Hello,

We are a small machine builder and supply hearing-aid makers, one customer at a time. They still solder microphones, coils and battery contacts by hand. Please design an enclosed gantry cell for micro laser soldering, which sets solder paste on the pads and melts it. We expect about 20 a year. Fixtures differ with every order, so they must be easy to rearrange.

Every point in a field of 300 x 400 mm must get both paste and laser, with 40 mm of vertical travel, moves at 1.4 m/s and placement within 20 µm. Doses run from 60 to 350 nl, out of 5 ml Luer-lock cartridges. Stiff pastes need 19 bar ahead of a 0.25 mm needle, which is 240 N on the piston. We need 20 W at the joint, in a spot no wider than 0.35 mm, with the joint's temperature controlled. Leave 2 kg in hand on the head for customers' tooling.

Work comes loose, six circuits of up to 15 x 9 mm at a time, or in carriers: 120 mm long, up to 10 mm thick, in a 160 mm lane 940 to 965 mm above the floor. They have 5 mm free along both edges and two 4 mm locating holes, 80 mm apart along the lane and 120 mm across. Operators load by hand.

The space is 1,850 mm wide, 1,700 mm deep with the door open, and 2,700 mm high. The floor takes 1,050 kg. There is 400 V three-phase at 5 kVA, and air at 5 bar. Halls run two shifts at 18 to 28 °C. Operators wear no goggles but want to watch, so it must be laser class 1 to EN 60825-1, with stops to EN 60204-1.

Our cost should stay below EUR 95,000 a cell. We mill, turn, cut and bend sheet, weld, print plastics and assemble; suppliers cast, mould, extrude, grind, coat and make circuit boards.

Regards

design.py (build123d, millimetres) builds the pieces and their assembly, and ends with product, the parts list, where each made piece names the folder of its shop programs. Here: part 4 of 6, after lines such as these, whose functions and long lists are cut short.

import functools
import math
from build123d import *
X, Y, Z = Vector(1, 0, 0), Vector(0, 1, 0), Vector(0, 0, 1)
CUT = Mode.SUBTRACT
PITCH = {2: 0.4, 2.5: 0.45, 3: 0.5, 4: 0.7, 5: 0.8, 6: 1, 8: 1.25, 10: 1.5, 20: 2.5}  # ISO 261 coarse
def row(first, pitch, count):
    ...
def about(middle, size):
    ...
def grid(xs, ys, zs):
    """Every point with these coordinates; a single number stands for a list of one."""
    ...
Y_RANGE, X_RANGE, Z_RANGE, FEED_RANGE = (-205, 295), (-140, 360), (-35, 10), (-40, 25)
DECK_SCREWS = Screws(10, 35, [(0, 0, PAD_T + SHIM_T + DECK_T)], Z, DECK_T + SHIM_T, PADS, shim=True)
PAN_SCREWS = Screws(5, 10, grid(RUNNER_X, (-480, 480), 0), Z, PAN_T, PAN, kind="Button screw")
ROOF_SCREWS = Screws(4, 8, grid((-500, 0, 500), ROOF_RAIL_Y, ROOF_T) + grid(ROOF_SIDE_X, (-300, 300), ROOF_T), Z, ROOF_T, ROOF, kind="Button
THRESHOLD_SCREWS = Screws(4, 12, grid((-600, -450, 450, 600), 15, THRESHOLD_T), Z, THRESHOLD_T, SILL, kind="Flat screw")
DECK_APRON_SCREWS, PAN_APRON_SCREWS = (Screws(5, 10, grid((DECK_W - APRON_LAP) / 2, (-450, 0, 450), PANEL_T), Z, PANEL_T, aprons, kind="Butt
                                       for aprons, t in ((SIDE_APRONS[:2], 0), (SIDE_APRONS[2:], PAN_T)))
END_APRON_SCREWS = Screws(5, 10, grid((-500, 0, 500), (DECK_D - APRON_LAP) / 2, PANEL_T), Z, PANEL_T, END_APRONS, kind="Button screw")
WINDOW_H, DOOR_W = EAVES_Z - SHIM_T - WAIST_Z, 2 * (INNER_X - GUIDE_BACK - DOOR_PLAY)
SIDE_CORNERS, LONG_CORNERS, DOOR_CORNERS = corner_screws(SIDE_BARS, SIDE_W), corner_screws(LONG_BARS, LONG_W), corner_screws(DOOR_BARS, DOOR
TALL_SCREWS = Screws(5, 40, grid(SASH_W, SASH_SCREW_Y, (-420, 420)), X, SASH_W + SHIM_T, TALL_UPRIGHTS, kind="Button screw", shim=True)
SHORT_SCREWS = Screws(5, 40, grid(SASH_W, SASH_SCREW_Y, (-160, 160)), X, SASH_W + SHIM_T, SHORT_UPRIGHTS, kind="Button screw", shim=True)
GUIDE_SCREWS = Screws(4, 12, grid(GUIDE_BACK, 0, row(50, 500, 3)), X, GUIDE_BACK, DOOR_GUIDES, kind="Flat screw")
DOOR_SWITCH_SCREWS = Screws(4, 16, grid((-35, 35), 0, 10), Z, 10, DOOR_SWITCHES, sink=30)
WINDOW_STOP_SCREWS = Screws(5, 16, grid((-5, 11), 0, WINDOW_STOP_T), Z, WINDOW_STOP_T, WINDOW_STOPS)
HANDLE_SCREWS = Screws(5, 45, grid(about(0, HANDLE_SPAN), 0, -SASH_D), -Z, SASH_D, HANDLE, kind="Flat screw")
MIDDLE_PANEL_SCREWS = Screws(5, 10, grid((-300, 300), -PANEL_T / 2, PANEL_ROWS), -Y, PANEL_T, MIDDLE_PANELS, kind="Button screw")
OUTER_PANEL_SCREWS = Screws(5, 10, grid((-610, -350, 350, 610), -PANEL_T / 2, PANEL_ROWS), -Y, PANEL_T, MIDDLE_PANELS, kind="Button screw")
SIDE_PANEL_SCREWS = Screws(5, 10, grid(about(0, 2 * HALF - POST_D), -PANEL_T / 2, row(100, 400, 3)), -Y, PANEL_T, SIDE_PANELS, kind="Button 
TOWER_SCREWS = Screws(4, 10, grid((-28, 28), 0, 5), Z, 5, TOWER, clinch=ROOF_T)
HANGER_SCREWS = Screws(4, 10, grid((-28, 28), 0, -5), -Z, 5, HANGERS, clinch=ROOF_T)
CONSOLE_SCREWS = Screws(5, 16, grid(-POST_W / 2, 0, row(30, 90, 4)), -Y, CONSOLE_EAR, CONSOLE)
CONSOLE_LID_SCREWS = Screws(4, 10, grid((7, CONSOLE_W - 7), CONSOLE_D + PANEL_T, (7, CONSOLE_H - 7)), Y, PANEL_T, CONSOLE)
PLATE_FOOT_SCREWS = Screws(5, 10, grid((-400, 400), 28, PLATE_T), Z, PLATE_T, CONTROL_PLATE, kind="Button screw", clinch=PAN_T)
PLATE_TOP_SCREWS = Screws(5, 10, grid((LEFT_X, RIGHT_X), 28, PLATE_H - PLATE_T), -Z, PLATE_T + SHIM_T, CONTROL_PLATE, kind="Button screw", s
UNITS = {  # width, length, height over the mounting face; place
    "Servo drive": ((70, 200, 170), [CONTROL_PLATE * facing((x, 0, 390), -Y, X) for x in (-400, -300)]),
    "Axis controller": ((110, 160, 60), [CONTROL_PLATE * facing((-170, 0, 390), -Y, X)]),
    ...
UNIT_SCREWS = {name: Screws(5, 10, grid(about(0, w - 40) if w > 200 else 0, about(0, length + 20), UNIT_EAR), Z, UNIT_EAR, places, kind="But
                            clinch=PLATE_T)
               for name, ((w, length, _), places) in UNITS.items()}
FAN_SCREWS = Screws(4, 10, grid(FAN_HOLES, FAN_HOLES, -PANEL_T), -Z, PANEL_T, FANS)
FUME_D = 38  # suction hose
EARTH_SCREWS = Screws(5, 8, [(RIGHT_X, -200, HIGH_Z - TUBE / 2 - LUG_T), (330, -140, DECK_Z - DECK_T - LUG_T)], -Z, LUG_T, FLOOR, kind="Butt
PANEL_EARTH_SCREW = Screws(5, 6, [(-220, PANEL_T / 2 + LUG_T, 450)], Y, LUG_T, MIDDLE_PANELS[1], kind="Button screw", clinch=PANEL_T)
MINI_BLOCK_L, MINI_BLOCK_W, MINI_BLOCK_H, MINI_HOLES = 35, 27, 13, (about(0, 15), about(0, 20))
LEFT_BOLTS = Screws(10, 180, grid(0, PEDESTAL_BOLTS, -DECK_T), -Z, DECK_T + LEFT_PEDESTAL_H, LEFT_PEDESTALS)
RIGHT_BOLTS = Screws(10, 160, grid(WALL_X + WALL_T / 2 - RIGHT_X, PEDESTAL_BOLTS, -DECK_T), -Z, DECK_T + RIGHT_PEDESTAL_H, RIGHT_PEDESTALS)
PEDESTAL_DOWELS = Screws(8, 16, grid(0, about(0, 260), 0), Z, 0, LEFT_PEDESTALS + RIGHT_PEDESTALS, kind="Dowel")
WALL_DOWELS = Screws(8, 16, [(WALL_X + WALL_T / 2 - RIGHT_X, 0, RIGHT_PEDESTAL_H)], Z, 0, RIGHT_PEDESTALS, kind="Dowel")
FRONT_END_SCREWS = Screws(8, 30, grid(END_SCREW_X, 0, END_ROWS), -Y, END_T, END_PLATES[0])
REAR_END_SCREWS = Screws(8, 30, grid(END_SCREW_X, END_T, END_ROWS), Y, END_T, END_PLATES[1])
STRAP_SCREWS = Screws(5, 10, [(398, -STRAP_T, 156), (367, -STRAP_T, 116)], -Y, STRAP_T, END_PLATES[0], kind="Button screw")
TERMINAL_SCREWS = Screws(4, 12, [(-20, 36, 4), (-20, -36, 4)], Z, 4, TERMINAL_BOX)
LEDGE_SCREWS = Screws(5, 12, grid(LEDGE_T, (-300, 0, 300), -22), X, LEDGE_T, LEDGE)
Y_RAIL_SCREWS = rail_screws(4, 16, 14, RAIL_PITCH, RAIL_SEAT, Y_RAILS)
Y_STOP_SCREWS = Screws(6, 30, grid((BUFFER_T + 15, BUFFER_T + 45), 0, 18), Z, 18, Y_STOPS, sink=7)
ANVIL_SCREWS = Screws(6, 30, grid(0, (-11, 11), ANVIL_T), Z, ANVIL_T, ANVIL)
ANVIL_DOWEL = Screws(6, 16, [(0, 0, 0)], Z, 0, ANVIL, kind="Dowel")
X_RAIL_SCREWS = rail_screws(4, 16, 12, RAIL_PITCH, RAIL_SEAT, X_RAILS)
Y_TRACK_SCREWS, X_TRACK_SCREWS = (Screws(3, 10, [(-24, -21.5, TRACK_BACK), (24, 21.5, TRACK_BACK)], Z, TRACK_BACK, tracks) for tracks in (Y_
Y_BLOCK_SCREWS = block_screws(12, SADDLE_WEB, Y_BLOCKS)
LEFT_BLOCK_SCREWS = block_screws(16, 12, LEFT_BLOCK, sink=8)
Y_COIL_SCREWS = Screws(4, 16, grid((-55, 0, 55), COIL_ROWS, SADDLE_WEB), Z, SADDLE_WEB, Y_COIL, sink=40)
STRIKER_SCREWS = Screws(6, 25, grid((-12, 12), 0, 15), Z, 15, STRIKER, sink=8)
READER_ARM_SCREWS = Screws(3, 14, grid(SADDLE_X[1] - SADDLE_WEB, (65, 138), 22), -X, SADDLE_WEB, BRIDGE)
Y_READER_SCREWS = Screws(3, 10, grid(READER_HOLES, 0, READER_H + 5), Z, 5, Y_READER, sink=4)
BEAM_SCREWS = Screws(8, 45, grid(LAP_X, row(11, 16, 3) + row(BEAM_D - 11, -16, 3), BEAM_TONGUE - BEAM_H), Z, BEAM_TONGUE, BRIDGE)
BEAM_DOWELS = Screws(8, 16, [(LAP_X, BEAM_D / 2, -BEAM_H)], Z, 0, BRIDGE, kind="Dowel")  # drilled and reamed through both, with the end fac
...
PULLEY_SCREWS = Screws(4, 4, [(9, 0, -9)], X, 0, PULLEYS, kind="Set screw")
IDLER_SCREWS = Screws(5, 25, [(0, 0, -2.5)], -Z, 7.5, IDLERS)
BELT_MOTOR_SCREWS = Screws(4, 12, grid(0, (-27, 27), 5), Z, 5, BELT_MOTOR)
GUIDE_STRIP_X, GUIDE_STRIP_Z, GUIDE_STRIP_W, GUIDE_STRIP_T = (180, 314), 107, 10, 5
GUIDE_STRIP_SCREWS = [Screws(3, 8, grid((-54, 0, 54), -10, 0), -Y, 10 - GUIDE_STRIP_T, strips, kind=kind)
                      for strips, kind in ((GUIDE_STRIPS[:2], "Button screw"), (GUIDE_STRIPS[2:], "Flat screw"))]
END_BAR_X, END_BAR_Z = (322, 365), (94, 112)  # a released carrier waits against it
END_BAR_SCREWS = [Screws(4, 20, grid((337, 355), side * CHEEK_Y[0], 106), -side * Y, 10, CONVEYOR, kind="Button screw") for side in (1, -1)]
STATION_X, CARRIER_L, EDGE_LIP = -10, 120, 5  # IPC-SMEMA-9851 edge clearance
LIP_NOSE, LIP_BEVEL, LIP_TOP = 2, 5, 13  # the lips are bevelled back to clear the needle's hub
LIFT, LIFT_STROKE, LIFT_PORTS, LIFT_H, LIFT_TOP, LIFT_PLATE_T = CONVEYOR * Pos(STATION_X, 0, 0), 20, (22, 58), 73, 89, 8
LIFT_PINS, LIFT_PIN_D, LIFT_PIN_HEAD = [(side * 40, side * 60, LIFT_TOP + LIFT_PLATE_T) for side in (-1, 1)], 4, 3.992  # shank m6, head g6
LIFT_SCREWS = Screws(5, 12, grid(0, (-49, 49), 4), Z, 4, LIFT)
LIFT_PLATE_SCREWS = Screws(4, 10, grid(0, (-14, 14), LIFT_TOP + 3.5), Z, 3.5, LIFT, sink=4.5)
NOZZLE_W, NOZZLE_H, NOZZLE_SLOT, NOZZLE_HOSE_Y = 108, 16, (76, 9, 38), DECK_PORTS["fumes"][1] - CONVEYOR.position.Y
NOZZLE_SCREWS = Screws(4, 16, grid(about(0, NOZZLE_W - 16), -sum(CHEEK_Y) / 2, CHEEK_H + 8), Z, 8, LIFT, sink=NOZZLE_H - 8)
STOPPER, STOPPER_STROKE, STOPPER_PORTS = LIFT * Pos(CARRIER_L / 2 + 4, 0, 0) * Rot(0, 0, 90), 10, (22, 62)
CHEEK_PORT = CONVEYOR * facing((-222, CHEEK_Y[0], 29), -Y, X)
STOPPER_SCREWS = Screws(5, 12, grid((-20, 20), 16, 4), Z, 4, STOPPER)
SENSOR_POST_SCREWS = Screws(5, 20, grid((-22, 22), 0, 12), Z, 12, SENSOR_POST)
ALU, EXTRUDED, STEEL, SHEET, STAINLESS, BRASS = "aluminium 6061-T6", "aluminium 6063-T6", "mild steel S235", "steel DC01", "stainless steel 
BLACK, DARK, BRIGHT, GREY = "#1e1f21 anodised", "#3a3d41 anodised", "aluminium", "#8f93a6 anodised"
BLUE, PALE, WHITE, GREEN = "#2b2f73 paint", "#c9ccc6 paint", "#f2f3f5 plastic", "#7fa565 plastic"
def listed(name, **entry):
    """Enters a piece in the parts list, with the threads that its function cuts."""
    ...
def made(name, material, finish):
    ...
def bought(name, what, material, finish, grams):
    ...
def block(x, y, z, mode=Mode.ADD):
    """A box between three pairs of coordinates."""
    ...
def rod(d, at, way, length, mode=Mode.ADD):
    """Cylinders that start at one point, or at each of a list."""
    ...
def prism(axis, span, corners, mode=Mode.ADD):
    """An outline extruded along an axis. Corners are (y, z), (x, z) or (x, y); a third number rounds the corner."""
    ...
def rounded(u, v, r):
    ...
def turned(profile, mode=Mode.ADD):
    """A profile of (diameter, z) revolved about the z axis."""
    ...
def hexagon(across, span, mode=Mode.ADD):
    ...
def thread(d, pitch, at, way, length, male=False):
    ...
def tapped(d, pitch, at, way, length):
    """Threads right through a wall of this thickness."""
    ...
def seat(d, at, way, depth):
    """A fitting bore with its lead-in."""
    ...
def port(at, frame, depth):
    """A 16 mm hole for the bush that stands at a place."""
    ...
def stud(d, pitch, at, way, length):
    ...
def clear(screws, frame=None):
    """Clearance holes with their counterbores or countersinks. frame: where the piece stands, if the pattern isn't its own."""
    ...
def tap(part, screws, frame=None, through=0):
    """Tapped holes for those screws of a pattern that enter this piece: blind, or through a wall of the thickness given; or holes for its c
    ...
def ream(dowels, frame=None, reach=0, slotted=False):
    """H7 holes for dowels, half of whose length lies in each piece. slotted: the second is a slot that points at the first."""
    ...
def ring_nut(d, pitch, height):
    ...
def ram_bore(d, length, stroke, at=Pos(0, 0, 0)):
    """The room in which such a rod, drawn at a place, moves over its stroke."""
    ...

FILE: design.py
@bought("Collimating lens", "coated lens 12.7 mm, f 35, in a steel mount 14 x 6", "glass", "clear", 3)
def make_collimating_lens():
    with BuildPart() as part:
        turned([(0, 0), (LENS_MOUNT_D, 0), (LENS_MOUNT_D, LENS_MOUNT_H), (APERTURE, LENS_MOUNT_H), (APERTURE, 2.6), (7, 3.2), (0, 3.5)])
    return part.part


@bought("Focusing lens", "coated lens 12.7 mm, f 100", "glass", "clear", 1)
def make_focusing_lens():
    with BuildPart() as part:
        turned([(0, 0), (LENS_D, 0), (LENS_D, 2.4), (7, 3.2), (0, 3.5)])
    return part.part


@bought("Cover glass", "coated protective window in a knurled screw-in mount M22 x 0.75", "glass", "clear", 4)
def make_cover_glass():
    with BuildPart() as part:
        turned([(0, -1.5), (19, -1.5), (19, -3), (25, -3), (25, 0), (GLASS_THREAD, 0), (GLASS_THREAD, 2.5), (19, 2.5), (19, 0), (0, 0)])
        thread(GLASS_THREAD, GLASS_PITCH, (0, 0, 0), Z, 2.5, male=True)
    return part.part


@bought("Prism", "right-angle prism 20 mm", "glass", "clear", 10)
def make_prism():
    with BuildPart() as part:
        prism("y", about(0, OPTIC), [(-OPTIC / 2, OPTIC / 2), (OPTIC / 2, -OPTIC / 2), (OPTIC / 2, OPTIC / 2)])
    return part.part


@bought("Beam splitter", "dichroic cube 20 mm, reflects 980 nm, passes 1800 to 2100 nm", "glass", "clear", 20)
def make_beam_splitter():
    with BuildPart() as part:
        Box(OPTIC, OPTIC, OPTIC)
    return part.part


@bought("Pyrometer", "pyrometer 24 V 2 W, 1800 to 2100 nm, 10 kHz", "stainless steel 304", "stainless steel", 110)
def make_pyrometer():
    with BuildPart() as part:
        rod(24, (0, 0, -LASER_WALL), -Z, 66)
        stud(12, 1, (0, 0, -LASER_WALL), Z, 15 + PYROMETER_NUT_H)
    return part.part


@bought("Pyrometer nut", "lock nut M12 x 1", "brass", "nickel", 3)
def make_pyrometer_nut():
    return ring_nut(12, 1, PYROMETER_NUT_H)


def round_plug():
    with BuildPart() as part:
        hexagon(15, (0, 4))
        turned([(0, 4), (14.5, 4), (14.5, 13), (10, 13), (10, 16), (14, 16), (14, 23), (7, 27), (0, 27)])
        tapped(12, 1, (0, 0, 0), Z, 10)
    return part.part


@bought("Pyrometer plug", "M12 supply plug with coupling nut, 24 V", "brass", "nickel", 18)
def make_pyrometer_plug():
    return round_plug()


@bought("Camera plug", "keyed M12 plug with coupling nut, eight poles, 24 V", "PA6", "black plastic", 12)
def make_camera_plug():
    return round_plug()


@bought("Data socket", "flanged Ethernet socket", "PA6", "black plastic", 12)
def make_data_socket():
    with BuildPart() as part:
        prism("z", (0, 4), rounded((-15, 15), (-15, 15), 3))
        rod(12, (0, 0, 0), -Z, 14)
        stud(12, 1, (0, 0, 4), Z, 7)
        clear(DATA_SCREWS)
    return part.part


@bought("Data plug", "metal Ethernet plug with coupling nut", "zinc", "nickel", 40)
def make_data_plug():
    with BuildPart() as part:
        rod(16, (0, 0, 0), Z, 11)
        prism("z", (11, 41), rounded((-8.5, 8.5), (-7, 7), 3))
        rod(11, (0, 0, 41), Z, 6)
        tapped(12, 1, (0, 0, 0), Z, 9)
    return part.part


# ---------------------------------------------------------------- dispenser
@made("Dispenser body", ALU, BLACK)
def make_dispenser_body():
    with BuildPart() as part:
        inside = about(0, DISPENSER_W - 2 * DISPENSER_WALL)
        block(about(0, DISPENSER_W), (DISPENSER_FRONT, SLIDE_Y[0]), DISPENSER_Z)
        prism("y", (DISPENSER_FRONT + DISPENSER_WALL, SLIDE_Y[0]),
              rounded((inside[0], DISPENSER_W / 2 - TOOLING_WALL), (-42, DISPENSER_Z[1] - 20), 9), CUT)
        tapped(4, PITCH[4], TOOLING_HOLES, -X, 7)
        rod(4 - PITCH[4], TOOLING_HOLES, -X, 8.5, CUT)  # blind, so that no screw reaches the ram
        prism("y", (DISPENSER_FRONT + 14, SLIDE_Y[0]), rounded(inside, (DISPENSER_Z[0] + 5, -60), 9), CUT)
        prism("y", (DISPENSER_FRONT, DISPENSER_FRONT + DISPENSER_WALL),
              rounded(about(0, PUSHER_ARM_W + 8), (PUSHER_Z[1] - PUSHER_ARM_T + FEED_RANGE[0], PUSHER_Z[1] + FEED_RANGE[1]), 3.5), CUT)  # slot for the pusher
        rod(22.2, (0, FEED_Y, DISPENSER_Z[1]), -Z, 22, CUT)  # past the pocket's rounded corner
        rod(LEAD_HOLE_D, LEAD_HOLE, Y, DISPENSER_WALL, CUT)
        clear(DISPENSER_SCREWS)
        ream(DISPENSER_DOWELS, slotted=True)
        tap(part, FEED_MOTOR_SCREWS, DISPENSER)
        tap(part, HOLDER_SCREWS)
        tap(part, DISPENSER_FACE_SCREWS)
    return part.part


FEED_MOTOR = "servo gear motor 22 mm, 24 V 12 W, 84:1, 0.5 N m, with BiSS-C encoder, thrust bearing and M6 lead screw"


@bought("Feed motor", FEED_MOTOR, "steel", "#9b9d9f paint", 190)
def make_feed_motor():
    with BuildPart() as part:
        prism("z", (0, 19), rounded((-15, 15), (-23, 23), 5))
        rod(22, (0, 0, 0), -Z, FEED_MOTOR_L)
        rod(6.06, (0, 0, -FEED_MOTOR_L), Z, 20, CUT)
        clear(FEED_MOTOR_SCREWS, FEED_AXIS * Pos(0, 0, DISPENSER_Z[1]))
    return part.part


@bought("Feed spindle", FEED_MOTOR, "stainless steel 420", "steel", 20)
def make_feed_spindle():
    with BuildPart() as part:
        rod(6, (0, 0, 0), Z, 19.9)
        stud(6, PITCH[6], (0, 0, 0), -Z, 92)
    return part.part


@made("Feed nut", BRASS, "brass")
def make_feed_nut():
    with BuildPart() as part:
        turned([(0, -12), (9, -12), (FEED_NUT_D + 0.04, -11.5), (FEED_NUT_D + 0.04, 0), (14, 0), (14, 3), (0, 3)])
        tapped(6, PITCH[6], (0, 0, -12), Z, 15)
    return part.part


@made("Pusher", ALU, BLACK)
def make_pusher():
    with BuildPart() as part:
        back, arm, tip = SLIDE_Y[0] - MINI_BLOCK_H, PUSHER_ARM_W / 2, NEEDLE_Y - 8
        prism("z", PUSHER_Z, [(14, back), (-14, back), (-14, back - 30), (-arm, back - 30, 3.5), (-arm, tip), (arm, tip), (arm, back - 30, 3.5), (14, back - 30)])
        block((-14, 14), (tip, back - 30), (PUSHER_Z[0], PUSHER_Z[1] - PUSHER_ARM_T), CUT)
        seat(FEED_NUT_D, (0, FEED_Y, PUSHER_Z[1]), -Z, PUSHER_Z[1] - PUSHER_Z[0])
        tapped(KNOB_THREAD, 1, (0, NEEDLE_Y, PUSHER_Z[1]), -Z, PUSHER_ARM_T)
        clear(PUSHER_SCREWS, DISPENSER)
    return part.part


@made("Plunger", "free-cutting steel 11SMnPb30", "blackened steel")
def make_plunger():
    with BuildPart() as part:
        tip = PISTON_Z - 4 - PUSHER_Z[1] + PUSHER_ARM_T
        turned([(0, tip), (3.6, tip), (PLUNGER_D, tip + 0.5), (PLUNGER_D, tip + 4), (6, tip + 4), (6, 0), (3, 0), (3, 2), (4, 2), (4, 10.5), (3, 11), (0, 11)])
        thread(4, PITCH[4], (0, 0, 11), -Z, 9, male=True)
    return part.part


@made("Plunger knob", "free-cutting steel 11SMnPb30", "blackened steel")
def make_plunger_knob():
    with BuildPart() as part:
        neck, low = KNOB_THREAD - 1.4, -PUSHER_ARM_T
        turned([(0, low), (KNOB_THREAD - 1, low), (KNOB_THREAD, low + 0.5), (KNOB_THREAD, -2), (neck, -2), (neck, 0), (KNOB_D, 0), (KNOB_D, KNOB_H - 1),
                (KNOB_D - 2, KNOB_H), (0, KNOB_H)])  # knurled
        thread(KNOB_THREAD, 1, (0, 0, low), Z, PUSHER_ARM_T - 2, male=True)
        tapped(4, PITCH[4], (0, 0, low), Z, PUSHER_ARM_T)
        rod(4 - PITCH[4], (0, 0, low), Z, PUSHER_ARM_T + 2, CUT)
    return part.part


CARTRIDGE = "5 ml solder paste cartridge with wiper piston and Luer lock"


@bought("Piston", CARTRIDGE, "HDPE", WHITE, 1)
def make_piston():
    with BuildPart() as part:
        turned([(0, -10), (12.56, -7), (12.56, 0), (PLUNGER_D - 0.08, 0), (PLUNGER_D - 0.08, -4), (0, -4)])
    return part.part


@bought("Cartridge", CARTRIDGE, "PP", WHITE, 25)
def make_cartridge():
    with BuildPart() as part:
        low, top = CARTRIDGE_Z
        prism("z", (top - 3, top), rounded((-15, 15), (-9, 9), 7))
        turned([(0, low - 12), (4, low - 12), (4, low - 2), (7.8, low - 2), (7.8, low - 10), (10, low - 10), (10, low), (CARTRIDGE_D, low), (CARTRIDGE_D, top),
                (0, top)])
        turned([(0, low - 12), (2, low - 12), (2, low + 1), (12.6, low + 4), (12.6, top), (0, top)], CUT)
        thread(7.8, 2.5, (0, 0, low - 10), Z, 8)  # ISO 80369-7 Luer lock; its 6% cone is drawn straight
    return part.part


@bought("Needle", "Luer lock dispensing needle, 0.25 mm bore", "stainless steel 304", "stainless steel", 2)
def make_needle():
    with BuildPart() as part:
        hub = CARTRIDGE_Z[0] - 2
        turned([(0.25, NEEDLE_TIP), (0.5, NEEDLE_TIP), (0.5, hub - 22), (5, hub - 20), (7.8, hub - 11), (7.8, hub), (4, hub), (4, hub - 11), (0.25, hub - 18)])
        thread(7.8, 2.5, (0, 0, hub), -Z, 10, male=True)
    return part.part


@made("Cartridge holder", ALU, "#8d9bb4 anodised")
def make_cartridge_holder():
    with BuildPart() as part:
        block((-14, 14), (DISPENSER_FRONT - 24, DISPENSER_FRONT), HOLDER_Z)
        for d, bottom in ((18, HOLDER_Z[1] - 4), (CARTRIDGE_D + 0.1, CARTRIDGE_Z[0]), (10.2, HOLDER_Z[0])):
            rod(d, (0, NEEDLE_Y, HOLDER_Z[1]), -Z, HOLDER_Z[1] - bottom, CUT)
        tapped(4, PITCH[4], THERMOMETER_AT, X, 7)
        clear(HOLDER_SCREWS)
    return part.part


@bought("Paste thermometer", "screw-in Pt100 probe M4", "stainless steel 304", "stainless steel", 2)
def make_paste_thermometer():
    with BuildPart() as part:
        hexagon(7, (0, 4))
        stud(4, PITCH[4], (0, 0, 0), -Z, 5)
    return part.part


@made("Cartridge collar", ALU, "#5d4f94 anodised")
def make_cartridge_collar():
    with BuildPart() as part:
        seat, bore = HOLDER_Z[1], CARTRIDGE_D + 0.1
        turned([(bore, seat - 3.5), (17.4, seat - 3.5), (17.95, seat - 3), (17.95, seat), (COLLAR_D, seat), (COLLAR_D, seat + 19), (COLLAR_D - 2, seat + 20),
                (bore, seat + 20)])
        tapped(4, PITCH[4], (0, -COLLAR_D / 2, COLLAR_SCREW_Z), Y, 5)
    return part.part


@bought("Collar screw", "knurled thumb screw M4 x 6", "aluminium", "#8a3a6a anodised", 1)
def make_collar_screw():
    with BuildPart() as part:
        turned([(0, 0), (10, 0), (10, 3.5), (9, 4), (0, 4)])
        stud(4, PITCH[4], (0, 0, 0), -Z, COLLAR_SCREW_L)
    return part.part


# ---------------------------------------------------------------- work plate and service stations
@made("Table block", ALU, BLACK)
def make_table_block():
    with BuildPart() as part:
        block((-88, 96), about(0, TABLE_D), (0, TABLE_H))
        prism("z", (12, TABLE_H), rounded((-74, 74), (-61, 61), 14), CUT)  # the fume is drawn down through the nest into this chamber
        rod(FUME_D, (0, 0, 0), Z, 12, CUT)
        tap(part, TABLE_FACE_SCREWS)
        clear(TABLE_SCREWS)
        tap(part, WORK_PLATE_SCREWS, TABLE)
    return part.part


@made("Work plate", ALU, BLACK)
def make_work_plate():
    with BuildPart() as part:
        block((-96, 102), (-97, 94), (0, WORK_PLATE_T))
        rod(30, (48, 25, 0), Z, WORK_PLATE_T, CUT)  # for the fume
        clear(WORK_PLATE_SCREWS)
        tap(part, NEST_SCREWS, WORK_PLATE, through=WORK_PLATE_T)
        ream(NEST_DOWELS, WORK_PLATE, reach=WORK_PLATE_T)
        tapped(4, PITCH[4], grid((-30, 35, 60), -42, 0), Z, WORK_PLATE_T)
    return part.part


@made("Nest", ALU, BLACK)
def make_nest():
    with BuildPart() as part:
        block((-49, 49), (-55, 55), (0, NEST_T))
        for x, y, _ in grid(about(0, NEST_PITCH), row(-NEST_PITCH, NEST_PITCH, 3), 0):  # seats for six hearing-aid circuits
            prism("z", (NEST_T - 1, NEST_T), rounded(about(x, 18), about(y, 12), 3.5), CUT)
        for x in about(0, NEST_PITCH):  # reliefs for tweezers, with a suction hole on each side of a seat
            prism("z", (NEST_T - 3, NEST_T), rounded(about(x, 9), about(0, 102), 4.4), CUT)
            rod(8, grid(x, row(-1.5 * NEST_PITCH, NEST_PITCH, 4), 0), Z, NEST_T, CUT)
        prism("z", (0, 6), rounded(about(0, 52), about(0, 102), 7), CUT)
        clear(NEST_SCREWS)
        ream(NEST_DOWELS, slotted=True)
    return part.part


@made("Needle cleaner", ALU, BLACK)
def make_needle_cleaner():
    with BuildPart() as part:
        front = KNOB_AT[1]
        prism("x", (-33, 33), [(-85, 0), (85, 0), (85, 12), (49, 12, 11), (49, CLEANER_H), (front, CLEANER_H), (front, 12, 11), (-85, 12)])  # feet
        prism("z", (WIPER_Z, CLEANER_H), rounded(about(0, 2 * WIPER_W), about(WIPER_Y, WIPER_D), 7), CUT)
        prism("y", (front, WIPER_Y - 10), rounded(about(0, 2 * WIPER_W - 2), (WIPER_Z + 7, CLEANER_H - 13), 5.5), CUT)
        tapped(5, PITCH[5], KNOB_AT, Y, 10)
        tap(part, CLEANER_FACE_SCREWS, through=WIPER_Y - WIPER_D / 2 - front)
        clear(CLEANER_SCREWS)
    return part.part


@bought("Wiper", "two-lipped foam wiper for needle cleaning", "foam", WHITE, 6)
def make_wiper():
    with BuildPart() as part:
        prism("z", (0, 6), rounded(about(0, 2 * WIPER_W + 0.4), about(0, WIPER_D + 0.4), 7))  # squeezed in its pocket
        for side in (-1, 1):
            prism("z", (0, WIPER_H - WIPER_LIP), rounded((0.5 * side, WIPER_W * side), about(0, WIPER_D), 8))
            prism("y", about(0, WIPER_D - 16), [(2 * side, WIPER_H - WIPER_LIP), (8 * side, WIPER_H - WIPER_LIP), (5 * side, WIPER_H, 1)])
    return part.part


@made("Wiper knob", BRASS, "brass")
def make_wiper_knob():
    with BuildPart() as part:
        turned([(0, -9), (4, -9), (5, -8.5), (5, -2), (3.8, -2), (3.8, 0), (14, 0), (14, 6), (12, 7), (0, 7)])
        thread(5, PITCH[5], (0, 0, -9), Z, 7, male=True)
    return part.part


@made("Cup stand", ALU, BLACK)
def make_cup_stand():
    with BuildPart() as part:
        block((-22, 24), about(0, CUP_STAND_D), (0, CUP_STAND_H))
        block((-22, 24), (-CUP_STAND_D / 2, 2 - CUP_STAND_D / 2), (32, 44), CUT)
        tap(part, CUP_STAND_FACE_SCREWS)
        clear(CUP_STAND_SCREWS)
        tap(part, CUP_SCREW, CUP_STAND)
        rod(6, (*SUCTION_AT[:2], CUP_STAND_H), -Z, CUP_STAND_H - SUCTION_AT[2] + 5, CUT)
        tapped(5, PITCH[5], (24, *SUCTION_AT[1:]), -X, 9)
    return part.part


@bought("Cup fitting", "push-in fitting M5 for 6 mm tube", "brass", "black plastic", 4)
def make_cup_fitting():
    with BuildPart() as part:
        hexagon(10, (0, 12))
        stud(5, PITCH[5], (0, 0, 0), -Z, 5)
        turned([(0, -5), (2.5, -5), (2.5, 3), (6.1, 3), (6.1, 12), (0, 12)], CUT)
    return part.part


@made("Drip cup", "acetal (POM)", "#1e1f21 plastic")
def make_drip_cup():
    with BuildPart() as part:
        turned([(0, 0), (CUP_D, 0), (CUP_D, CUP_H), (CUP_D - 2 * CUP_WALL, CUP_H), (CUP_D - 2 * CUP_WALL, CUP_WALL), (0, CUP_WALL)])
        rod(16, (20, 0, 22), X, 14, CUT)
        rod(6, (*SUCTION_AT[:2], 0), Z, CUP_WALL, CUT)
        clear(CUP_SCREW)
    return part.part


@made("Gauge column", ALU, BLACK)
def make_gauge_column():
    with BuildPart() as part:
        block((-42, 24), (-23, 82), (0, 12))
        prism("x", (-24, 24), [(-23, 0), (82, 0), (82, 12), (23, 12, 11), (23, GAUGE_H), (-23, GAUGE_H)])  # root radius
        clear(GAUGE_SCREWS)
    return part.part


@bought("Gauge tile", "ceramic tile 40 x 36 for test dots", "glass", WHITE, 8)
def make_gauge_tile():
    with BuildPart() as part:
        block((-20, 20), (-18, 18), (0, 1.5))
    return part.part


@bought("Balance", "precision weigh module 24 V 3 W, 0.01 mg, with draught shield", "aluminium", "#46443f paint", 2200)
def make_balance():
    with BuildPart() as part:
        block((-54, 49), (-116, 34), (0, 4))
        prism("z", (0, 108), rounded((-54, 49), (-98, 34), 3))
        rod(14, (0, -85, 108), Z, 3)  # the pan
        clear(BALANCE_SCREWS)
    return part.part


# ---------------------------------------------------------------- conveyor
def cheek(k):
    with BuildPart() as part:
        block(about(0, CHEEK_L), CHEEK_Y, (0, CHEEK_H))
        for z in (16, 42):
            block(about(0, CHEEK_L), (CHEEK_Y[0], CHEEK_Y[0] + 3), about(z, 9), CUT)
        seat(BEARING_SEAT, (SHAFT_X[k], CHEEK_Y[1], SHAFT_Z), -Y, 5)  # for a 688 bearing
        rod(14, (SHAFT_X[k], CHEEK_Y[1], SHAFT_Z), -Y, 10, CUT)
        tapped(4, PITCH[4], grid(row(-210, 30, 15), CHEEK_Y[0], 56), Y, 10)
        if k == 0:
            port(CHEEK_PORT, CHEEKS[0], 10)
        for side in (-1, 1):
            prism("y", (CHEEK_Y[1] - GUIDE_STRIP_T, CHEEK_Y[1]),
                  rounded(sorted(side * x for x in GUIDE_STRIP_X), about(GUIDE_STRIP_Z, GUIDE_STRIP_W), 4.5), CUT)
        clear(BED_SCREWS)
        for screws in (GUIDE_STRIP_SCREWS[k], END_BAR_SCREWS[k]):
            clear(screws, CHEEKS[k])
        for screws in (FOOT_SIDE_SCREWS, IDLER_SCREWS, BELT_MOTOR_SCREWS):
            tap(part, screws, CHEEKS[k], through=10)
        tap(part, (HOLD_DOWN_SCREWS, NOZZLE_SCREWS)[k], CHEEKS[k])
    return part.part


@made("Front cheek", ALU, "#97a1aa anodised")
def make_front_cheek():
    return cheek(0)


@made("Rear cheek", ALU, "#7d8582 anodised")
def make_rear_cheek():
    return cheek(1)


@made("Cheek foot", ALU, BRIGHT)
def make_cheek_foot():
    with BuildPart() as part:
        prism("x", (-16, 16), [(0, 0), (0, 66), (-16, 66), (-16, 12), (-32, 12), (-32, 0)])
        clear(FOOT_DOWN_SCREWS)
        clear(FOOT_SIDE_SCREWS)
    return part.part


@made("Belt bed", ALU, BRIGHT)
def make_belt_bed():
    with BuildPart() as part:
        block((-280, 280), (CHEEK_Y[1], CHEEK_Y[1] + 10), (SHAFT_Z + 2, SHAFT_Z + PULLEY_D / 2))
        tap(part, BED_SCREWS, through=10)
    return part.part


@made("Hold down", ALU, BLACK)
def make_hold_down():
    with BuildPart() as part:
        front, lip = CHEEK_Y[0], CHEEK_Y[1] + EDGE_LIP
        prism("x", (-168, 172), [(front - 5, CHEEK_H - 10), (front, CHEEK_H - 10), (front, CHEEK_H), (lip, CHEEK_H), (lip, CHEEK_H + LIP_NOSE),
                                 (lip - LIP_BEVEL, CHEEK_H + LIP_TOP), (front - 5, CHEEK_H + LIP_TOP)])
        clear(HOLD_DOWN_SCREWS)
    return part.part


@made("Rear hold down", ALU, BLACK)
def make_rear_hold_down():
    with BuildPart() as part:
        lip, rear, back, low, top = -CHEEK_Y[1] - EDGE_LIP, -CHEEK_Y[0], NOZZLE_HOSE_Y + FUME_D / 2 + 5, CHEEK_H - 14, CHEEK_H + NOZZLE_H
        prism("x", about(0, NOZZLE_W), [(lip, CHEEK_H), (rear, CHEEK_H), (rear, low), (back, low), (back, top), (lip + LIP_BEVEL, top),
                                        (lip + LIP_BEVEL, CHEEK_H + LIP_TOP), (lip, CHEEK_H + LIP_NOSE)])
        prism("y", (lip, lip + NOZZLE_SLOT[2]), rounded(about(0, NOZZLE_SLOT[0]), about(top - NOZZLE_H / 2, NOZZLE_SLOT[1]), 4.4), CUT)  # draws the fume off the carrier
        rod(FUME_D, (0, NOZZLE_HOSE_Y, low), Z, top - low - 3, CUT)
        clear(NOZZLE_SCREWS)
    return part.part


@made("Guide strip", "stainless steel 304", "stainless steel")
def make_guide_strip():
    with BuildPart() as part:
        prism("y", (-GUIDE_STRIP_T, 0), rounded(about(0, GUIDE_STRIP_X[1] - GUIDE_STRIP_X[0] - 1), about(0, GUIDE_STRIP_W - 0.5), 4.5))
        tap(part, GUIDE_STRIP_SCREWS[0], through=GUIDE_STRIP_T)
    return part.part


@made("End bar", ALU, DARK)
def make_end_bar():
    with BuildPart() as part:
        block(END_BAR_X, (CHEEK_Y[1], -CHEEK_Y[1]), END_BAR_Z)
        for screws in END_BAR_SCREWS:
            tap(part, screws)
    return part.part


@made("Drive shaft", STAINLESS, "stainless steel")
def make_drive_shaft():
    with BuildPart() as part:
        shoulder, (front, rear) = -CHEEK_Y[1], SHAFT_ENDS
        turned([(0, front), (7, front), (JOURNAL, front + 0.5), (JOURNAL, -shoulder), (9.97, -shoulder), (9.97, shoulder),
                (JOURNAL, shoulder), (JOURNAL, rear - 0.5), (6.8, rear), (0, rear)])
        block((SHAFT_FLAT, 5), (-5, 5), (-CHEEK_Y[0], rear), CUT)
    return part.part


@made("Idler", ALU, BRIGHT)
def make_idler():
    with BuildPart() as part:
        turned([(14, -5), (PULLEY_D + 2, -5), (PULLEY_D + 2, PULLEY_RIM), (PULLEY_D, PULLEY_RIM), (PULLEY_D, 4), (16.6, 4), (BEARING_SEAT, 3.7),
                (BEARING_SEAT, -2.5), (14, -2.5)])
    return part.part


@listed("Idler bearing outer ring", bought="BEARING 625")
def make_idler_bearing_outer_ring():
    with BuildPart() as part:
        turned([(8.6, 0), (16, 0), (16, 5), (8.6, 5)])
    return part.part


@listed("Idler bearing inner ring", bought="BEARING 625")
def make_idler_bearing_inner_ring():
    with BuildPart() as part:
        turned([(5, 0), (8.5, 0), (8.5, 5), (5, 5)])
    return part.part


@bought("Idler spacer", "steel spacer 8 x 5.2 x 2.5", "steel", "zinc steel", 0.6)
def make_idler_spacer():
    with BuildPart() as part:
        turned([(5.2, 0), (8, 0), (8, 2.5), (5.2, 2.5)])
    return part.part


@bought("Idler nut", "flanged cap nut M5", "stainless steel 304", "stainless steel", 3)
def make_idler_nut():
    with BuildPart() as part:
        turned([(0, 0), (12, 0), (12, 1), (7.6, 2), (7.6, 9), (5, 11), (0, 11.5)])
        hexagon(8, (0, 6))
        tapped(5, PITCH[5], (0, 0, 0), Z, 9)
    return part.part


@bought("Shaft cover", "push-in cover cap 14", "PA6", "light grey plastic", 1)
def make_shaft_cover():
    with BuildPart() as part:
        turned([(0, -3), (13, -3), (14.08, -2.5), (14.08, 0), (19, 0), (17, 2), (0, 2.5)])
    return part.part


@made("Pulley", ALU, BRIGHT)
def make_pulley():
    with BuildPart() as part:
        turned([(10, -13), (18, -13), (18, -5), (PULLEY_D + 2, -5), (PULLEY_D + 2, PULLEY_RIM), (PULLEY_D, PULLEY_RIM), (PULLEY_D, 4), (10, 4)])
        tap(part, PULLEY_SCREWS, through=5)
    return part.part


@listed("Shaft bearing outer ring", bought="BEARING 688")
def make_shaft_bearing_outer_ring():
    with BuildPart() as part:
        turned([(10.7, 0), (16, 0), (16, 5), (10.7, 5)])
    return part.part


@listed("Shaft bearing inner ring", bought="BEARING 688")
def make_shaft_bearing_inner_ring():
    with BuildPart() as part:
        turned([(8, 0), (10.6, 0), (10.6, 5), (8, 5)])
    return part.part


@bought("Belt", "elastic antistatic flat belt 6 x 1.5 x 1225, welded endless in place and stretched 4%", "TPU", "black rubber", 14)
def make_belt():
    with BuildPart() as part:
        with BuildSketch(Plane.XZ):
            SlotCenterToCenter(2 * SHAFT_X[0], PULLEY_D + 2 * BELT_T)
            SlotCenterToCenter(2 * SHAFT_X[0], PULLEY_D, mode=CUT)
        extrude(amount=BELT_W / 2, both=True)
    return part.part


BELT_DRIVE = "gear motor 24 V 15 W, 160 rpm, 0.5 N m, with hollow D shaft 8 mm"

@bought("Belt motor", BELT_DRIVE, "aluminium", "black paint", 480)
def make_belt_motor():
    with BuildPart() as part:
        prism("z", (0, 5), rounded((-20, 20), (-33, 33), 5))
        turned([(0, 0), (40, 0), (40, 40), (36, 40), (36, 95), (0, 95)])
        turned([(0, 0), (10, 0), (10, 0.9), (14.06, 0.9), (14.06, 25), (0, 25)], CUT)
        clear(BELT_MOTOR_SCREWS)
    return part.part


@bought("Belt motor hub", BELT_DRIVE, "steel", "steel", 25)
def make_belt_motor_hub():
    with BuildPart() as part:
        turned([(8.04, 1), (14, 1), (14, 24.9), (0, 24.9), (0, 16), (8.04, 16)])
        block((SHAFT_FLAT + 0.02, 5), (-3, 3), (1, 16))
    return part.part


STOPPER_CYLINDER = "double-acting air cylinder 16 x 10, with foot and push-in fittings"


@bought("Stopper body", STOPPER_CYLINDER, "aluminium", BRIGHT, 130)
def make_stopper_body():
    with BuildPart() as part:
        block((-27, 27), (-12, 24), (0, 4))
        block((-12, 12), (-12, 12), (0, 78))
        rod(10, grid(-12, 0, STOPPER_PORTS), -X, 12)
        turned([(0, 36), (16.06, 36), (16.06, 42 + STOPPER_STROKE), (8.06, 42 + STOPPER_STROKE), (8.06, 78), (0, 78)], CUT)
        clear(STOPPER_SCREWS)
    return part.part


@bought("Stopper rod", STOPPER_CYLINDER, "stainless steel 304", "stainless steel", 30)
def make_stopper_rod():
    with BuildPart() as part:
        turned([(0, 36), (16, 36), (16, 42), (8, 42), (8, 99), (0, 99)])
    return part.part


LIFT_CYLINDER = "guided double-acting air cylinder 20 x 20, with foot and push-in fittings"
LIFT_GUIDES = grid(0, (-28, 28), LIFT_TOP)


@bought("Lift body", LIFT_CYLINDER, "aluminium", BRIGHT, 480)
def make_lift_body():
    with BuildPart() as part:
        block((-18, 18), (-56, 56), (0, 4))
        block((-18, 18), (-42, 42), (0, LIFT_H))
        rod(10, grid(-18, 30, LIFT_PORTS), -X, 12)
        ram_bore(10, 65, (0, LIFT_STROKE), Pos(0, 0, LIFT_TOP))
        rod(12.04, LIFT_GUIDES, -Z, LIFT_TOP - 6, CUT)
        clear(LIFT_SCREWS)
    return part.part


@bought("Lift table", LIFT_CYLINDER, "steel", "steel", 330)
def make_lift_table():
    with BuildPart() as part:
        turned([(0, LIFT_TOP - 69), (12, LIFT_TOP - 69), (12, LIFT_TOP - 65), (10, LIFT_TOP - 65), (10, LIFT_TOP), (0, LIFT_TOP)])
        block((-15, 15), (-40, 40), (LIFT_TOP - 10, LIFT_TOP))
        rod(12, LIFT_GUIDES, -Z, LIFT_TOP - 8)
        tap(part, LIFT_PLATE_SCREWS, through=10)
    return part.part


@made("Lift plate", ALU, BLACK)
def make_lift_plate():
    with BuildPart() as part:
        prism("z", (LIFT_TOP, LIFT_TOP + LIFT_PLATE_T), rounded((-45, 45), (-66, 66), 3))
        rod(LIFT_PIN_D, LIFT_PINS, -Z, LIFT_PLATE_T, CUT)
        clear(LIFT_PLATE_SCREWS)
    return part.part


def lift_pin():
    """A pin whose head enters the carrier's hole."""
    turned([(0, -LIFT_PLATE_T), (LIFT_PIN_D - 0.6, -LIFT_PLATE_T), (LIFT_PIN_D, 1 - LIFT_PLATE_T), (LIFT_PIN_D, -0.5), (LIFT_PIN_HEAD, -0.2),
            (LIFT_PIN_HEAD, 1.5), (1.5, 3.5), (0, 3.5)])


@bought("Locating pin", "hardened locating pin with cone point, shank 4 m6, head ground to 4 g6", "bearing steel 100Cr6", "steel", 1)
def make_locating_pin():
    with BuildPart() as part:
        lift_pin()
    return part.part


@bought("Diamond pin", "hardened diamond pin with cone point, shank 4 m6, head ground to 4 g6", "bearing steel 100Cr6", "steel", 1)
def make_diamond_pin():
    with BuildPart() as part:
        lift_pin()
        for side in (-1, 1):  # relieved along the line between the pins
            prism("z", (0, 4), [(0.5 * side, 2.2), (1.5 * side, 0), (0.5 * side, -2.2), (3 * side, -2.2), (3 * side, 2.2)], CUT)
    return part.part


@made("Sensor post", ALU, BRIGHT)
def make_sensor_post():
    with BuildPart() as part:
        prism("y", (-13, 13), [(-30, 0), (30, 0), (30, 12), (10, 12, 5.5), (10, EYE_Z + 13), (-10, EYE_Z + 13), (-10, 12, 5.5), (-30, 12)])
        tapped(EYE_D, 1, (-10, 0, EYE_Z), X, 20)
        clear(SENSOR_POST_SCREWS)
    return part.part


@bought("Carrier sensor", "photoelectric sensor M18, side-looking, 24 V", "brass", "#35322e plastic", 70)
def make_carrier_sensor():
    with BuildPart() as part:
        turned([(0, 0), (24, 0), (24, 5), (20, 5), (20, 70), (0, 70)])
        stud(EYE_D, 1, (0, 0, 0), -Z, 28)
    return part.part


# ---------------------------------------------------------------- order of assembly; every screw above the deck is set with medium-strength thread locker
def copies(name, count, first=1):
    return [f"{name}-{k}" for k in range(first, first + count)]


def put(names, way=Z, travel=300):
    return [{"put": [names] if isinstance(names, str) else names, "from": [round(v, 4) for v in way], "travel": travel}]


def put_along(name, *moves):
    return [{"put": [name], "path": [list(move) for move in moves]}]


def drive_in(*patterns, which=slice(None), lead=2, aside=None):
    """Steps that drive in patterns of fasteners, one step for each direction. aside: where they come from, before they go straight in."""
    steps = []
    for screws in patterns:
        ways = {}
        for name, at in zip(screws.names[which], screws.places[which]):
            ways.setdefault(tuple(round(v, 4) for v in at.z_axis.direction), []).append(name)
        for way, names in ways.items():
            travel = screws.length + screws.sink + lead
            steps += [{"put": names, "path": [list(Vector(way) * travel), list(aside * 120)]}] if aside else put(names, way, travel)
    return steps


def press_in(*patterns):
    """Clinch nuts go into a sheet from behind."""
    return [step for screws in patterns for step in put(screws.nuts, -screws.places[0].z_axis.direction, 5)]


def group(name, steps, way=Z, travel=300):
    return [{"group": name, "steps": steps}] + put(f"@{name}", way, travel)


def group_along(name, steps, *moves):
    return [{"group": name, "steps": steps}] + put_along(f"@{name}", *moves)


def placed(steps):
    return [name for step in steps for name in (placed(step["steps"]) if "group" in step else step["put"]) if name[0] != "@"]


def window_steps(pane_name, sides, ends, corners, k):
    return put(ends[0]) + put(sides, Z, 100) + put(pane_name, Z, WINDOW_H) + put(ends[1], Z, 50) + drive_in(corners, which=slice(4 * k, 4 * k + 4))


def fixed_window(name, seal_name, way, *window):
    return group(name, window_steps(*window) + put(seal_name, Z, WINDOW_H + 10), way)


def damper_steps(axis, k, way):
    return put([f"{axis} damper-{k}", f"{axis} damper rod-{k}"], way, 100) + put(f"{axis} damper nut-{k}", way, 70)


def chain_steps(chain):  # the cheeks of each link spring over the pins of the last
    return [{"put": [name], "in_place": "opened"} for name in copies(f"{chain.name} link", chain.links)]


POST_NAMES = ["Front left post-1", "Front right post-1", "Rear left post-1", "Rear right post-1"]
PLATE_UNITS, PAN_UNITS = list(UNITS)[:-3], list(UNITS)[-3:]
CLINCHED = {"Floor pan-1": [PLATE_FOOT_SCREWS, PAN_APRON_SCREWS, *[UNIT_SCREWS[name] for name in PAN_UNITS]],
            "Control plate-1": [UNIT_SCREWS[name] for name in PLATE_UNITS],
            "Roof-1": [TOWER_SCREWS, HANGER_SCREWS], "Chain tray-1": [DUCT_SCREWS, Y_CHAIN.fixed_screws], "Cable box-1": [Y_CHAIN.moving_screws],
            "X tray-1": [X_CHAIN.fixed_screws], "Service panel-1": [PANEL_EARTH_SCREW]}
DECK_BUSHES = copies("Large bush", 3) + copies("Medium bush", 8)
FRAME_STEPS = (
    put(POST_NAMES) + put(["Low rail-1", "High rail-1"], -Y) + put(["Low rail-2", "High rail-2"], Y)
    + put(copies("Runner", 3), -Z) + put(copies("Bearer", 2), Z, 1600) + put(copies("Deck pad", 6), Z, 1600) + put(copies("Foot plate", 4), -Z)
    + put("Sill rail-1", -Y) + put(copies("Roof rail", 2) + copies("Roof side rail", 2)))
BASE_STEPS = (
    group("frame", FRAME_STEPS) + put(copies("Foot nut", 4), -Z) + put(copies("Levelling foot", 4), -Z)
    + group_along("pan", put("Floor pan-1") + press_in(*CLINCHED["Floor pan-1"]), (0, 0, 10), (0, -1500, 0)) + drive_in(PAN_SCREWS)
    + put("Laser source-1", X, 800) + put("Process computer-1", -X, 800) + put("Fume extractor-1", Y, 800)
    + drive_in(*[UNIT_SCREWS[name] for name in PAN_UNITS])
    + group("controls", put("Control plate-1") + press_in(*CLINCHED["Control plate-1"])
            + put([c for name in PLATE_UNITS for c in copies(name, len(UNITS[name][1]))], -Y)
            + drive_in(*[UNIT_SCREWS[name] for name in PLATE_UNITS]), X, 1300)
    + put(PLATE_TOP_SCREWS.shims, Y, 40) + drive_in(PLATE_FOOT_SCREWS, PLATE_TOP_SCREWS) + put("Small bush-3", Y, 30))
SHAFT_STEPS = put("Drive shaft-1") + put("Pulley-1", -Y) + put("Pulley-2", Y) + drive_in(PULLEY_SCREWS)


def cheek_steps(name, k, inward):
    def rings(bearing):
        return [f"{bearing} bearing {ring} ring-{k}" for ring in ("outer", "inner")]

    return (put(name) + put([f"Belt bed-{k}", f"Idler spacer-{k}", *copies("Guide strip", 2, 2 * k - 1)], inward)
            + drive_in(BED_SCREWS, which=slice(4 * k - 4, 4 * k)) + drive_in(GUIDE_STRIP_SCREWS[k - 1]) + put(rings("Shaft"), inward)
            + group(f"idler {k}", put(f"Idler-{k}") + put(rings("Idler"), -inward), inward) + drive_in(IDLER_SCREWS, which=slice(k - 1, k))
            + put(f"Idler nut-{k}", -inward))


CONVEYOR_STEPS = (  # each belt is laid round its pulleys and then welded endless
    cheek_steps("Front cheek-1", 1, Y) + group("drive shaft", SHAFT_STEPS, Y) + group("rear cheek", cheek_steps("Rear cheek-1", 2, -Y), Y)
    + [{"put": copies("Belt", 2), "in_place": "wound"}] + put(copies("Cheek foot", 4), -Z) + put(["Hold down-1", "Rear hold down-1", "End bar-1"])
    + drive_in(FOOT_SIDE_SCREWS, HOLD_DOWN_SCREWS, NOZZLE_SCREWS, *END_BAR_SCREWS)
    + put(["Belt motor-1", "Belt motor hub-1"], Y) + drive_in(BELT_MOTOR_SCREWS) + put(["Small bush-1", "Shaft cover-1"], -Y))
DECK_STEPS = (
    put("Deck-1") + put(["Sensor post-1", *DECK_BUSHES]) + drive_in(SENSOR_POST_SCREWS) + put("Carrier sensor-1", -X, 60)
    + put(["Stopper body-1", "Stopper rod-1"]) + put(["Lift body-1", "Lift table-1"]) + drive_in(STOPPER_SCREWS, LIFT_SCREWS)
    + group("lift plate", put("Lift plate-1") + put(["Locating pin-1", "Diamond pin-1"])) + drive_in(LIFT_PLATE_SCREWS)
    + group("conveyor", CONVEYOR_STEPS) + drive_in(FOOT_DOWN_SCREWS, PEDESTAL_DOWELS)
    + put(copies("Left pedestal", 2) + copies("Right pedestal", 2)) + drive_in(WALL_DOWELS) + put(["Left beam-1", "Drive wall-1"]) + drive_in(LEFT_BOLTS, RIGHT_BOLTS)
    + put(copies("Y rail", 2) + copies("Y magnet plate", 8) + ["Y stop-1"], -X) + put("Y rail-3")
    + drive_in(Y_RAIL_SCREWS, Y_TRACK_SCREWS) + drive_in(Y_STOP_SCREWS, which=slice(2))
    + put("Y buffer-1", -X) + put(["Scale tape-1", *copies("Proximity sensor", 2)]) + drive_in(SENSOR_SCREWS, which=slice(4))
    + put("Ball block-5", -Y, 500) + put("End plate-1") + drive_in(FRONT_END_SCREWS) + damper_steps("Y", 1, -Y) + put(["Earth strap-1", "Terminal box-1"], -Y)
    + put("Cable ledge-1", X) + drive_in(STRAP_SCREWS, TERMINAL_SCREWS, LEDGE_SCREWS) + put(copies("Cable mount", 6))
    + put(["Table block-1", "Needle cleaner-1", "Cup stand-1", "Gauge column-1", "Balance-1"]) + drive_in(TABLE_FACE_SCREWS, CLEANER_FACE_SCREWS, CUP_STAND_FACE_SCREWS)
    + group("tray", put("Chain tray-1") + press_in(*CLINCHED["Chain tray-1"]))
    + drive_in(TABLE_SCREWS, CLEANER_SCREWS, CUP_STAND_SCREWS, GAUGE_SCREWS, BALANCE_SCREWS, TRAY_SCREWS)
    + put(["Work plate-1", "Drip cup-1", "Gauge tile-1", "Wiper-1", "Duct-1", "Y chain fixed end-1"]) + put("Wiper knob-1", -Y) + put("Cup fitting-1", X, 12)
    + drive_in(WORK_PLATE_SCREWS, CUP_SCREW, DUCT_SCREWS, Y_CHAIN.fixed_screws, NEST_DOWELS) + put(["Nest-1", "Duct lid-1"]) + drive_in(NEST_SCREWS))
BEAM_STEPS = (
    put("Bridge beam-1") + put(copies("X rail", 2) + copies("X magnet plate", 7) + ["Short X stop-1"]) + put("Rail strip-1", -Y) + drive_in(ANVIL_DOWEL)
    + put(["Support-1", "Damper anvil-1"], -Z) + put("Beam end plate-1", X) + put("Scale tape-2", Y) + group("X tray", put("X tray-1") + press_in(X_CHAIN.fixed_screws), Y)
    + put(copies("Proximity sensor", 2, 3), -Y)
    + drive_in(STRIP_SCREWS, X_RAIL_SCREWS, X_TRACK_SCREWS, X_STOP_SCREWS[1], SUPPORT_SCREWS, ANVIL_SCREWS, X_END_SCREWS, X_TRAY_SCREWS)
    + drive_in(SENSOR_SCREWS, which=slice(4, 8))
    + put(["X buffer-2", "X chain fixed end-1"]) + drive_in(X_CHAIN.fixed_screws))
BRIDGE_STEPS = (  # saddle and carriage each run onto their rails from the end, on their ball blocks, which bear the pull as the coil comes over the magnets
    group("saddle", put("Saddle-1") + put(["Y coil-1", "Striker-1", "Reader arm-1", *copies("Ball block", 4)], X) + put("Read head-1", -Z, 20)
          + drive_in(Y_COIL_SCREWS, STRIKER_SCREWS, READER_ARM_SCREWS, Y_READER_SCREWS) + drive_in(Y_BLOCK_SCREWS, BEAM_DOWELS, lead=90), Y, 1000)
    + group("beam", BEAM_STEPS) + drive_in(BEAM_SCREWS, LEFT_BLOCK_SCREWS)
    + put("Brace-1") + drive_in(BRACE_SCREWS) + put("Ring terminal-4", Y, 50) + drive_in(AXIS_EARTH_SCREWS, which=slice(1)))
REAR_STOP_STEPS = (put("Y stop-2", -X, 60) + drive_in(Y_STOP_SCREWS, which=slice(2, 4)) + put("Y buffer-2", -X, 60)
                   + put("End plate-2") + drive_in(REAR_END_SCREWS) + damper_steps("Y", 2, Y))
BOX_STEPS = (
    put("Long X stop-1") + drive_in(X_STOP_SCREWS[0]) + put("X buffer-1")
    + group("cable box", put("Cable box-1") + press_in(Y_CHAIN.moving_screws) + put("Y chain moving end-1", -Z) + drive_in(Y_CHAIN.moving_screws)
          + put("Sensor plug-1", X) + put("Plug nut-1", -X)) + drive_in(BOX_SCREWS))
Z_DRIVE_STEPS = (
    put("Motor mount-1") + put(["Z bearing outer ring-2", "Z bearing inner ring-2"], -Z) + put(["Z bearing outer ring-1", "Z bearing inner ring-1"], -Z)
    + put("Bearing cap-1", -Z) + drive_in(CAP_SCREWS)
    + group("ball screw", put(["Ball screw-1", "Ball nut-1"]) + put("Nut block-1") + drive_in(NUT_SCREWS), -Z)
    + put_along("Lock nut-1", (0, 0, 21), (0, -50, 0)) + put("Coupling-1") + put(["Z motor-1", "Z motor shaft-1"]) + drive_in(MOTOR_SCREWS))
CARRIAGE_STEPS = (
    group("carriage", put("Carriage-1") + put(["X coil-1", *copies("Ball block", 4, 6)], -Z) + drive_in(X_COIL_SCREWS, X_BLOCK_SCREWS), -X, 450)
    + group("chain arm", put("Chain arm-1") + put(["Read head-2", "X chain moving end-1"], -Z) + drive_in(X_READER_SCREWS, X_CHAIN.moving_screws), Y)
    + drive_in(ARM_SCREWS, Z_PLATE_DOWELS) + put("Ring terminal-5") + drive_in(AXIS_EARTH_SCREWS, which=slice(1, 2))
    + group("Z unit", put("Z plate-1") + put([*copies("Z rail", 2), "Proximity sensor-5"], -Y) + drive_in(Z_RAIL_SCREWS, Z_STOP_PINS)
            + drive_in(SENSOR_SCREWS, which=slice(8, 10)) + drive_in(DAMPER_BLOCK_DOWEL)
            + group("X dampers", put("Damper block-1") + damper_steps("X", 1, -X) + damper_steps("X", 2, X), Y) + drive_in(DAMPER_BLOCK_SCREWS)
            + put(copies("Miniature block", 2)) + put(copies("Miniature block", 2, 3), -Z) + group("Z drive", Z_DRIVE_STEPS, -Y) + drive_in(MOUNT_SCREWS), -Y)
    + drive_in(Z_PLATE_SCREWS) + put("Socket box-1") + drive_in(SOCKET_BOX_SCREWS) + put(copies("Spacer", 4)) + put("Head board-1") + drive_in(BOARD_SCREWS)
    + put(["Power socket-1", *copies("Large socket", 3), *copies("Small socket", 5)], -Y, 100) + put(copies("Box gland", 3), Y, 50)
    + put("Socket lid-1") + drive_in(LID_SCREWS) + put("Hose post-1") + put("Hose saddle-1") + drive_in(HOSE_POST_SCREWS))
LASER_STEPS = (  # the collimating lens is centred under the pilot beam before its glue is cured
    put("Laser housing-1") + drive_in(CUBE_PIN, lead=40) + put_along("Pyrometer-1", (0, 0, -18.5), (0, 60, 0)) + put("Pyrometer nut-1") + put("Beam splitter-1", Y)
    + put(["Pyrometer plug-1", "Data socket-1"]) + drive_in(DATA_SCREWS) + put("Data plug-1")
    + group("lens cell", put("Lens cell-1") + put("Focusing lens-1"), -Z) + put("Cover glass-1", -Z)
    + group("laser plate", put("Laser plate-1") + drive_in(OPTIC_DOWELS), Y) + drive_in(LASER_SCREWS)
    + put("Stereo camera-1", Y) + drive_in(CAMERA_SCREWS, CAMERA_LOCK) + put("Camera plug-1")
    + group("mirror block", put("Mirror block-1") + put("Prism-1", Y)
            + group("collimator", put("Collimator-1") + put("Collimating lens-1", -Z) + drive_in(CENTRING_SCREWS) + put("Fibre plug-1")), -Y)
    + drive_in(MIRROR_SCREWS))
SLIDE_STEPS = (
    put("Z slide-1", -Y) + drive_in(Z_BLOCK_SCREWS, NUT_BLOCK_SCREWS, DISPENSER_DOWELS, lead=90) + put("Feed rail-1", -Y) + drive_in(FEED_RAIL_SCREWS)
    + put("Feed block-1")
    + group("pusher", put("Pusher-1") + put("Feed nut-1"), -Y) + drive_in(PUSHER_SCREWS)
    + put(["Camera housing-1", "Dispenser body-1"], -Y) + drive_in(CAMERA_HOUSING_SCREWS, DISPENSER_SCREWS, lead=90)
    + put(["Feed motor-1", "Feed spindle-1"]) + drive_in(FEED_MOTOR_SCREWS)
    + group("holder", put("Cartridge holder-1") + put("Cartridge collar-1") + put("Paste thermometer-1", -X) + put(["Cartridge-1", "Piston-1"])
            + put("Collar screw-1", -Y, 30) + put("Needle-1", -Z), -Y) + drive_in(HOLDER_SCREWS, DISPENSER_FACE_SCREWS)
    + group("plunger", put("Plunger knob-1") + put("Plunger-1", -Z))
    + group("laser head", LASER_STEPS, -Y) + put("Head flange-1", -Y) + drive_in(FLANGE_SCREWS, LASER_PLATE_SCREWS))
HOSE_STEPS = put("Guide hose-1") + put("Hose cap-1") + drive_in(CLAMP_SCREWS)
DOOR_STEPS = (window_steps("Door pane-1", copies("Door upright", 2), ["Door bottom bar-1", "Door top bar-1"], DOOR_CORNERS, 0)
              + put("Door handle-1", -Y) + drive_in(HANDLE_SCREWS) + put(copies("Door target", 2), Y))
HOOD_STEPS = (
    put("Duct-2", Y, 60) + drive_in(POST_DUCT_SCREWS) + put("Duct lid-2", Y, 60)
    + put(copies("Cable mount", 3, 7) + copies("Window stop", 2), -Y, 100) + drive_in(WINDOW_STOP_SCREWS)
    + fixed_window("left window", "Side seal-1", -X, "Side pane-1", copies("Tall upright", 2), copies("Side bar", 2), SIDE_CORNERS, 0)
    + fixed_window("right window", "Side seal-2", X, "Side pane-2", copies("Tall upright", 2, 3), copies("Side bar", 2, 3), SIDE_CORNERS, 1)
    + fixed_window("rear window", "Rear seal-1", Y, "Rear pane-1", copies("Tall upright", 2, 5), copies("Long bar", 2), LONG_CORNERS, 0)
    + fixed_window("transom", "Transom seal-1", -Y, "Transom pane-1", copies("Short upright", 2), copies("Long bar", 2, 3), LONG_CORNERS, 1)
    + [step for k, inward in enumerate((X, -X, -Y)) for step in put(TALL_SCREWS.shims[4 * k:4 * k + 4], inward, 60)
       + drive_in(TALL_SCREWS, which=slice(4 * k, 4 * k + 4), lead=15, aside=inward)]
    + put(SHORT_SCREWS.shims, Y, 80) + drive_in(SHORT_SCREWS, aside=Y) + put("Threshold-1", -Y) + drive_in(THRESHOLD_SCREWS, lead=30)
    + put(copies("Door switch", 2) + copies("Door bolt", 2), -Y) + drive_in(DOOR_SWITCH_SCREWS)
    + put(copies("Door guide", 2) + copies("Door brush", 2), -Y) + drive_in(GUIDE_SCREWS)
    + put(copies("Gas spring tube", 2) + copies("Gas spring rod", 2), Z, 2100) + group("door", DOOR_STEPS, Z, 600)
    + group("roof", put("Roof-1") + press_in(*CLINCHED["Roof-1"]) + put("Signal tower-1") + put(copies("Hose hanger", 2), -Z)
            + drive_in(TOWER_SCREWS, HANGER_SCREWS)) + drive_in(ROOF_SCREWS)
    + group("console", put("Console-1") + put(["Touch panel-1", "Key switch-1", "Reset button-1", "Stop button-1"], -Y) + put(copies("Panel nut", 3), Y), -Y)
    + drive_in(CONSOLE_SCREWS) + put_along("Small bush-2", (15, 0, 0), (0, 80, 0)) + put("Console lid-1", Y, 50) + drive_in(CONSOLE_LID_SCREWS)
    + put(copies("Outer panel", 2, 3), Y) + put(copies("Outer panel", 2), -Y)
    + group("service panel", put("Service panel-1") + press_in(PANEL_EARTH_SCREW) + put(["Main switch-1", "Mains gland-1", "Air inlet-1", "Large bush-4"], Y)
            + put([*copies("Fan", 2), "Panel nut-4", "Ring terminal-3", *copies("Gland nut", 2)], -Y) + drive_in(FAN_SCREWS, PANEL_EARTH_SCREW), Y)
    + put("Front panel-1", -Y) + put("Side panel-1", -X) + put("Side panel-2", X)
    + drive_in(MIDDLE_PANEL_SCREWS, OUTER_PANEL_SCREWS, SIDE_PANEL_SCREWS))
APRON_STEPS = (put(["Side apron-1", "Side apron-3"], X) + put(["Side apron-2", "Side apron-4"], -X) + put(copies("Blanking plug", 2))
               + put_along("End apron-1", (0, 0, 45), (0, 300, 0)) + put_along("End apron-2", (0, 0, 45), (0, -300, 0))
               + drive_in(DECK_APRON_SCREWS, PAN_APRON_SCREWS, END_APRON_SCREWS))
ORDER = (BASE_STEPS + put(DECK_SCREWS.shims, Z, 1500) + group("deck", DECK_STEPS, Z, 1500) + put(copies("Ring terminal", 2), -Z, 100)
         + drive_in(DECK_SCREWS, EARTH_SCREWS) + APRON_STEPS
         + BRIDGE_STEPS + REAR_STOP_STEPS + CARRIAGE_STEPS + SLIDE_STEPS + BOX_STEPS
         + chain_steps(Y_CHAIN) + chain_steps(X_CHAIN) + [{"put": ["Cable tie-1"], "in_place": "tied"}] + HOSE_STEPS + HOOD_STEPS)

# ---------------------------------------------------------------- what moves, and what is joined
CHAINS = {"Y": Y_CHAIN, "X": X_CHAIN}
Z_ROTOR = ["Ball screw-1", "Lock nut-1", "Coupling-1", "Z motor shaft-1", *copies("Z bearing inner ring", 2)]
Z_RIDERS = ["Ball nut-1", "Nut block-1", *NUT_SCREWS.names, *copies("Miniature block", 4)]
RAM = ["Pusher-1", "Feed nut-1", "Plunger knob-1", "Plunger-1", "Piston-1", "Feed block-1", *PUSHER_SCREWS.names]
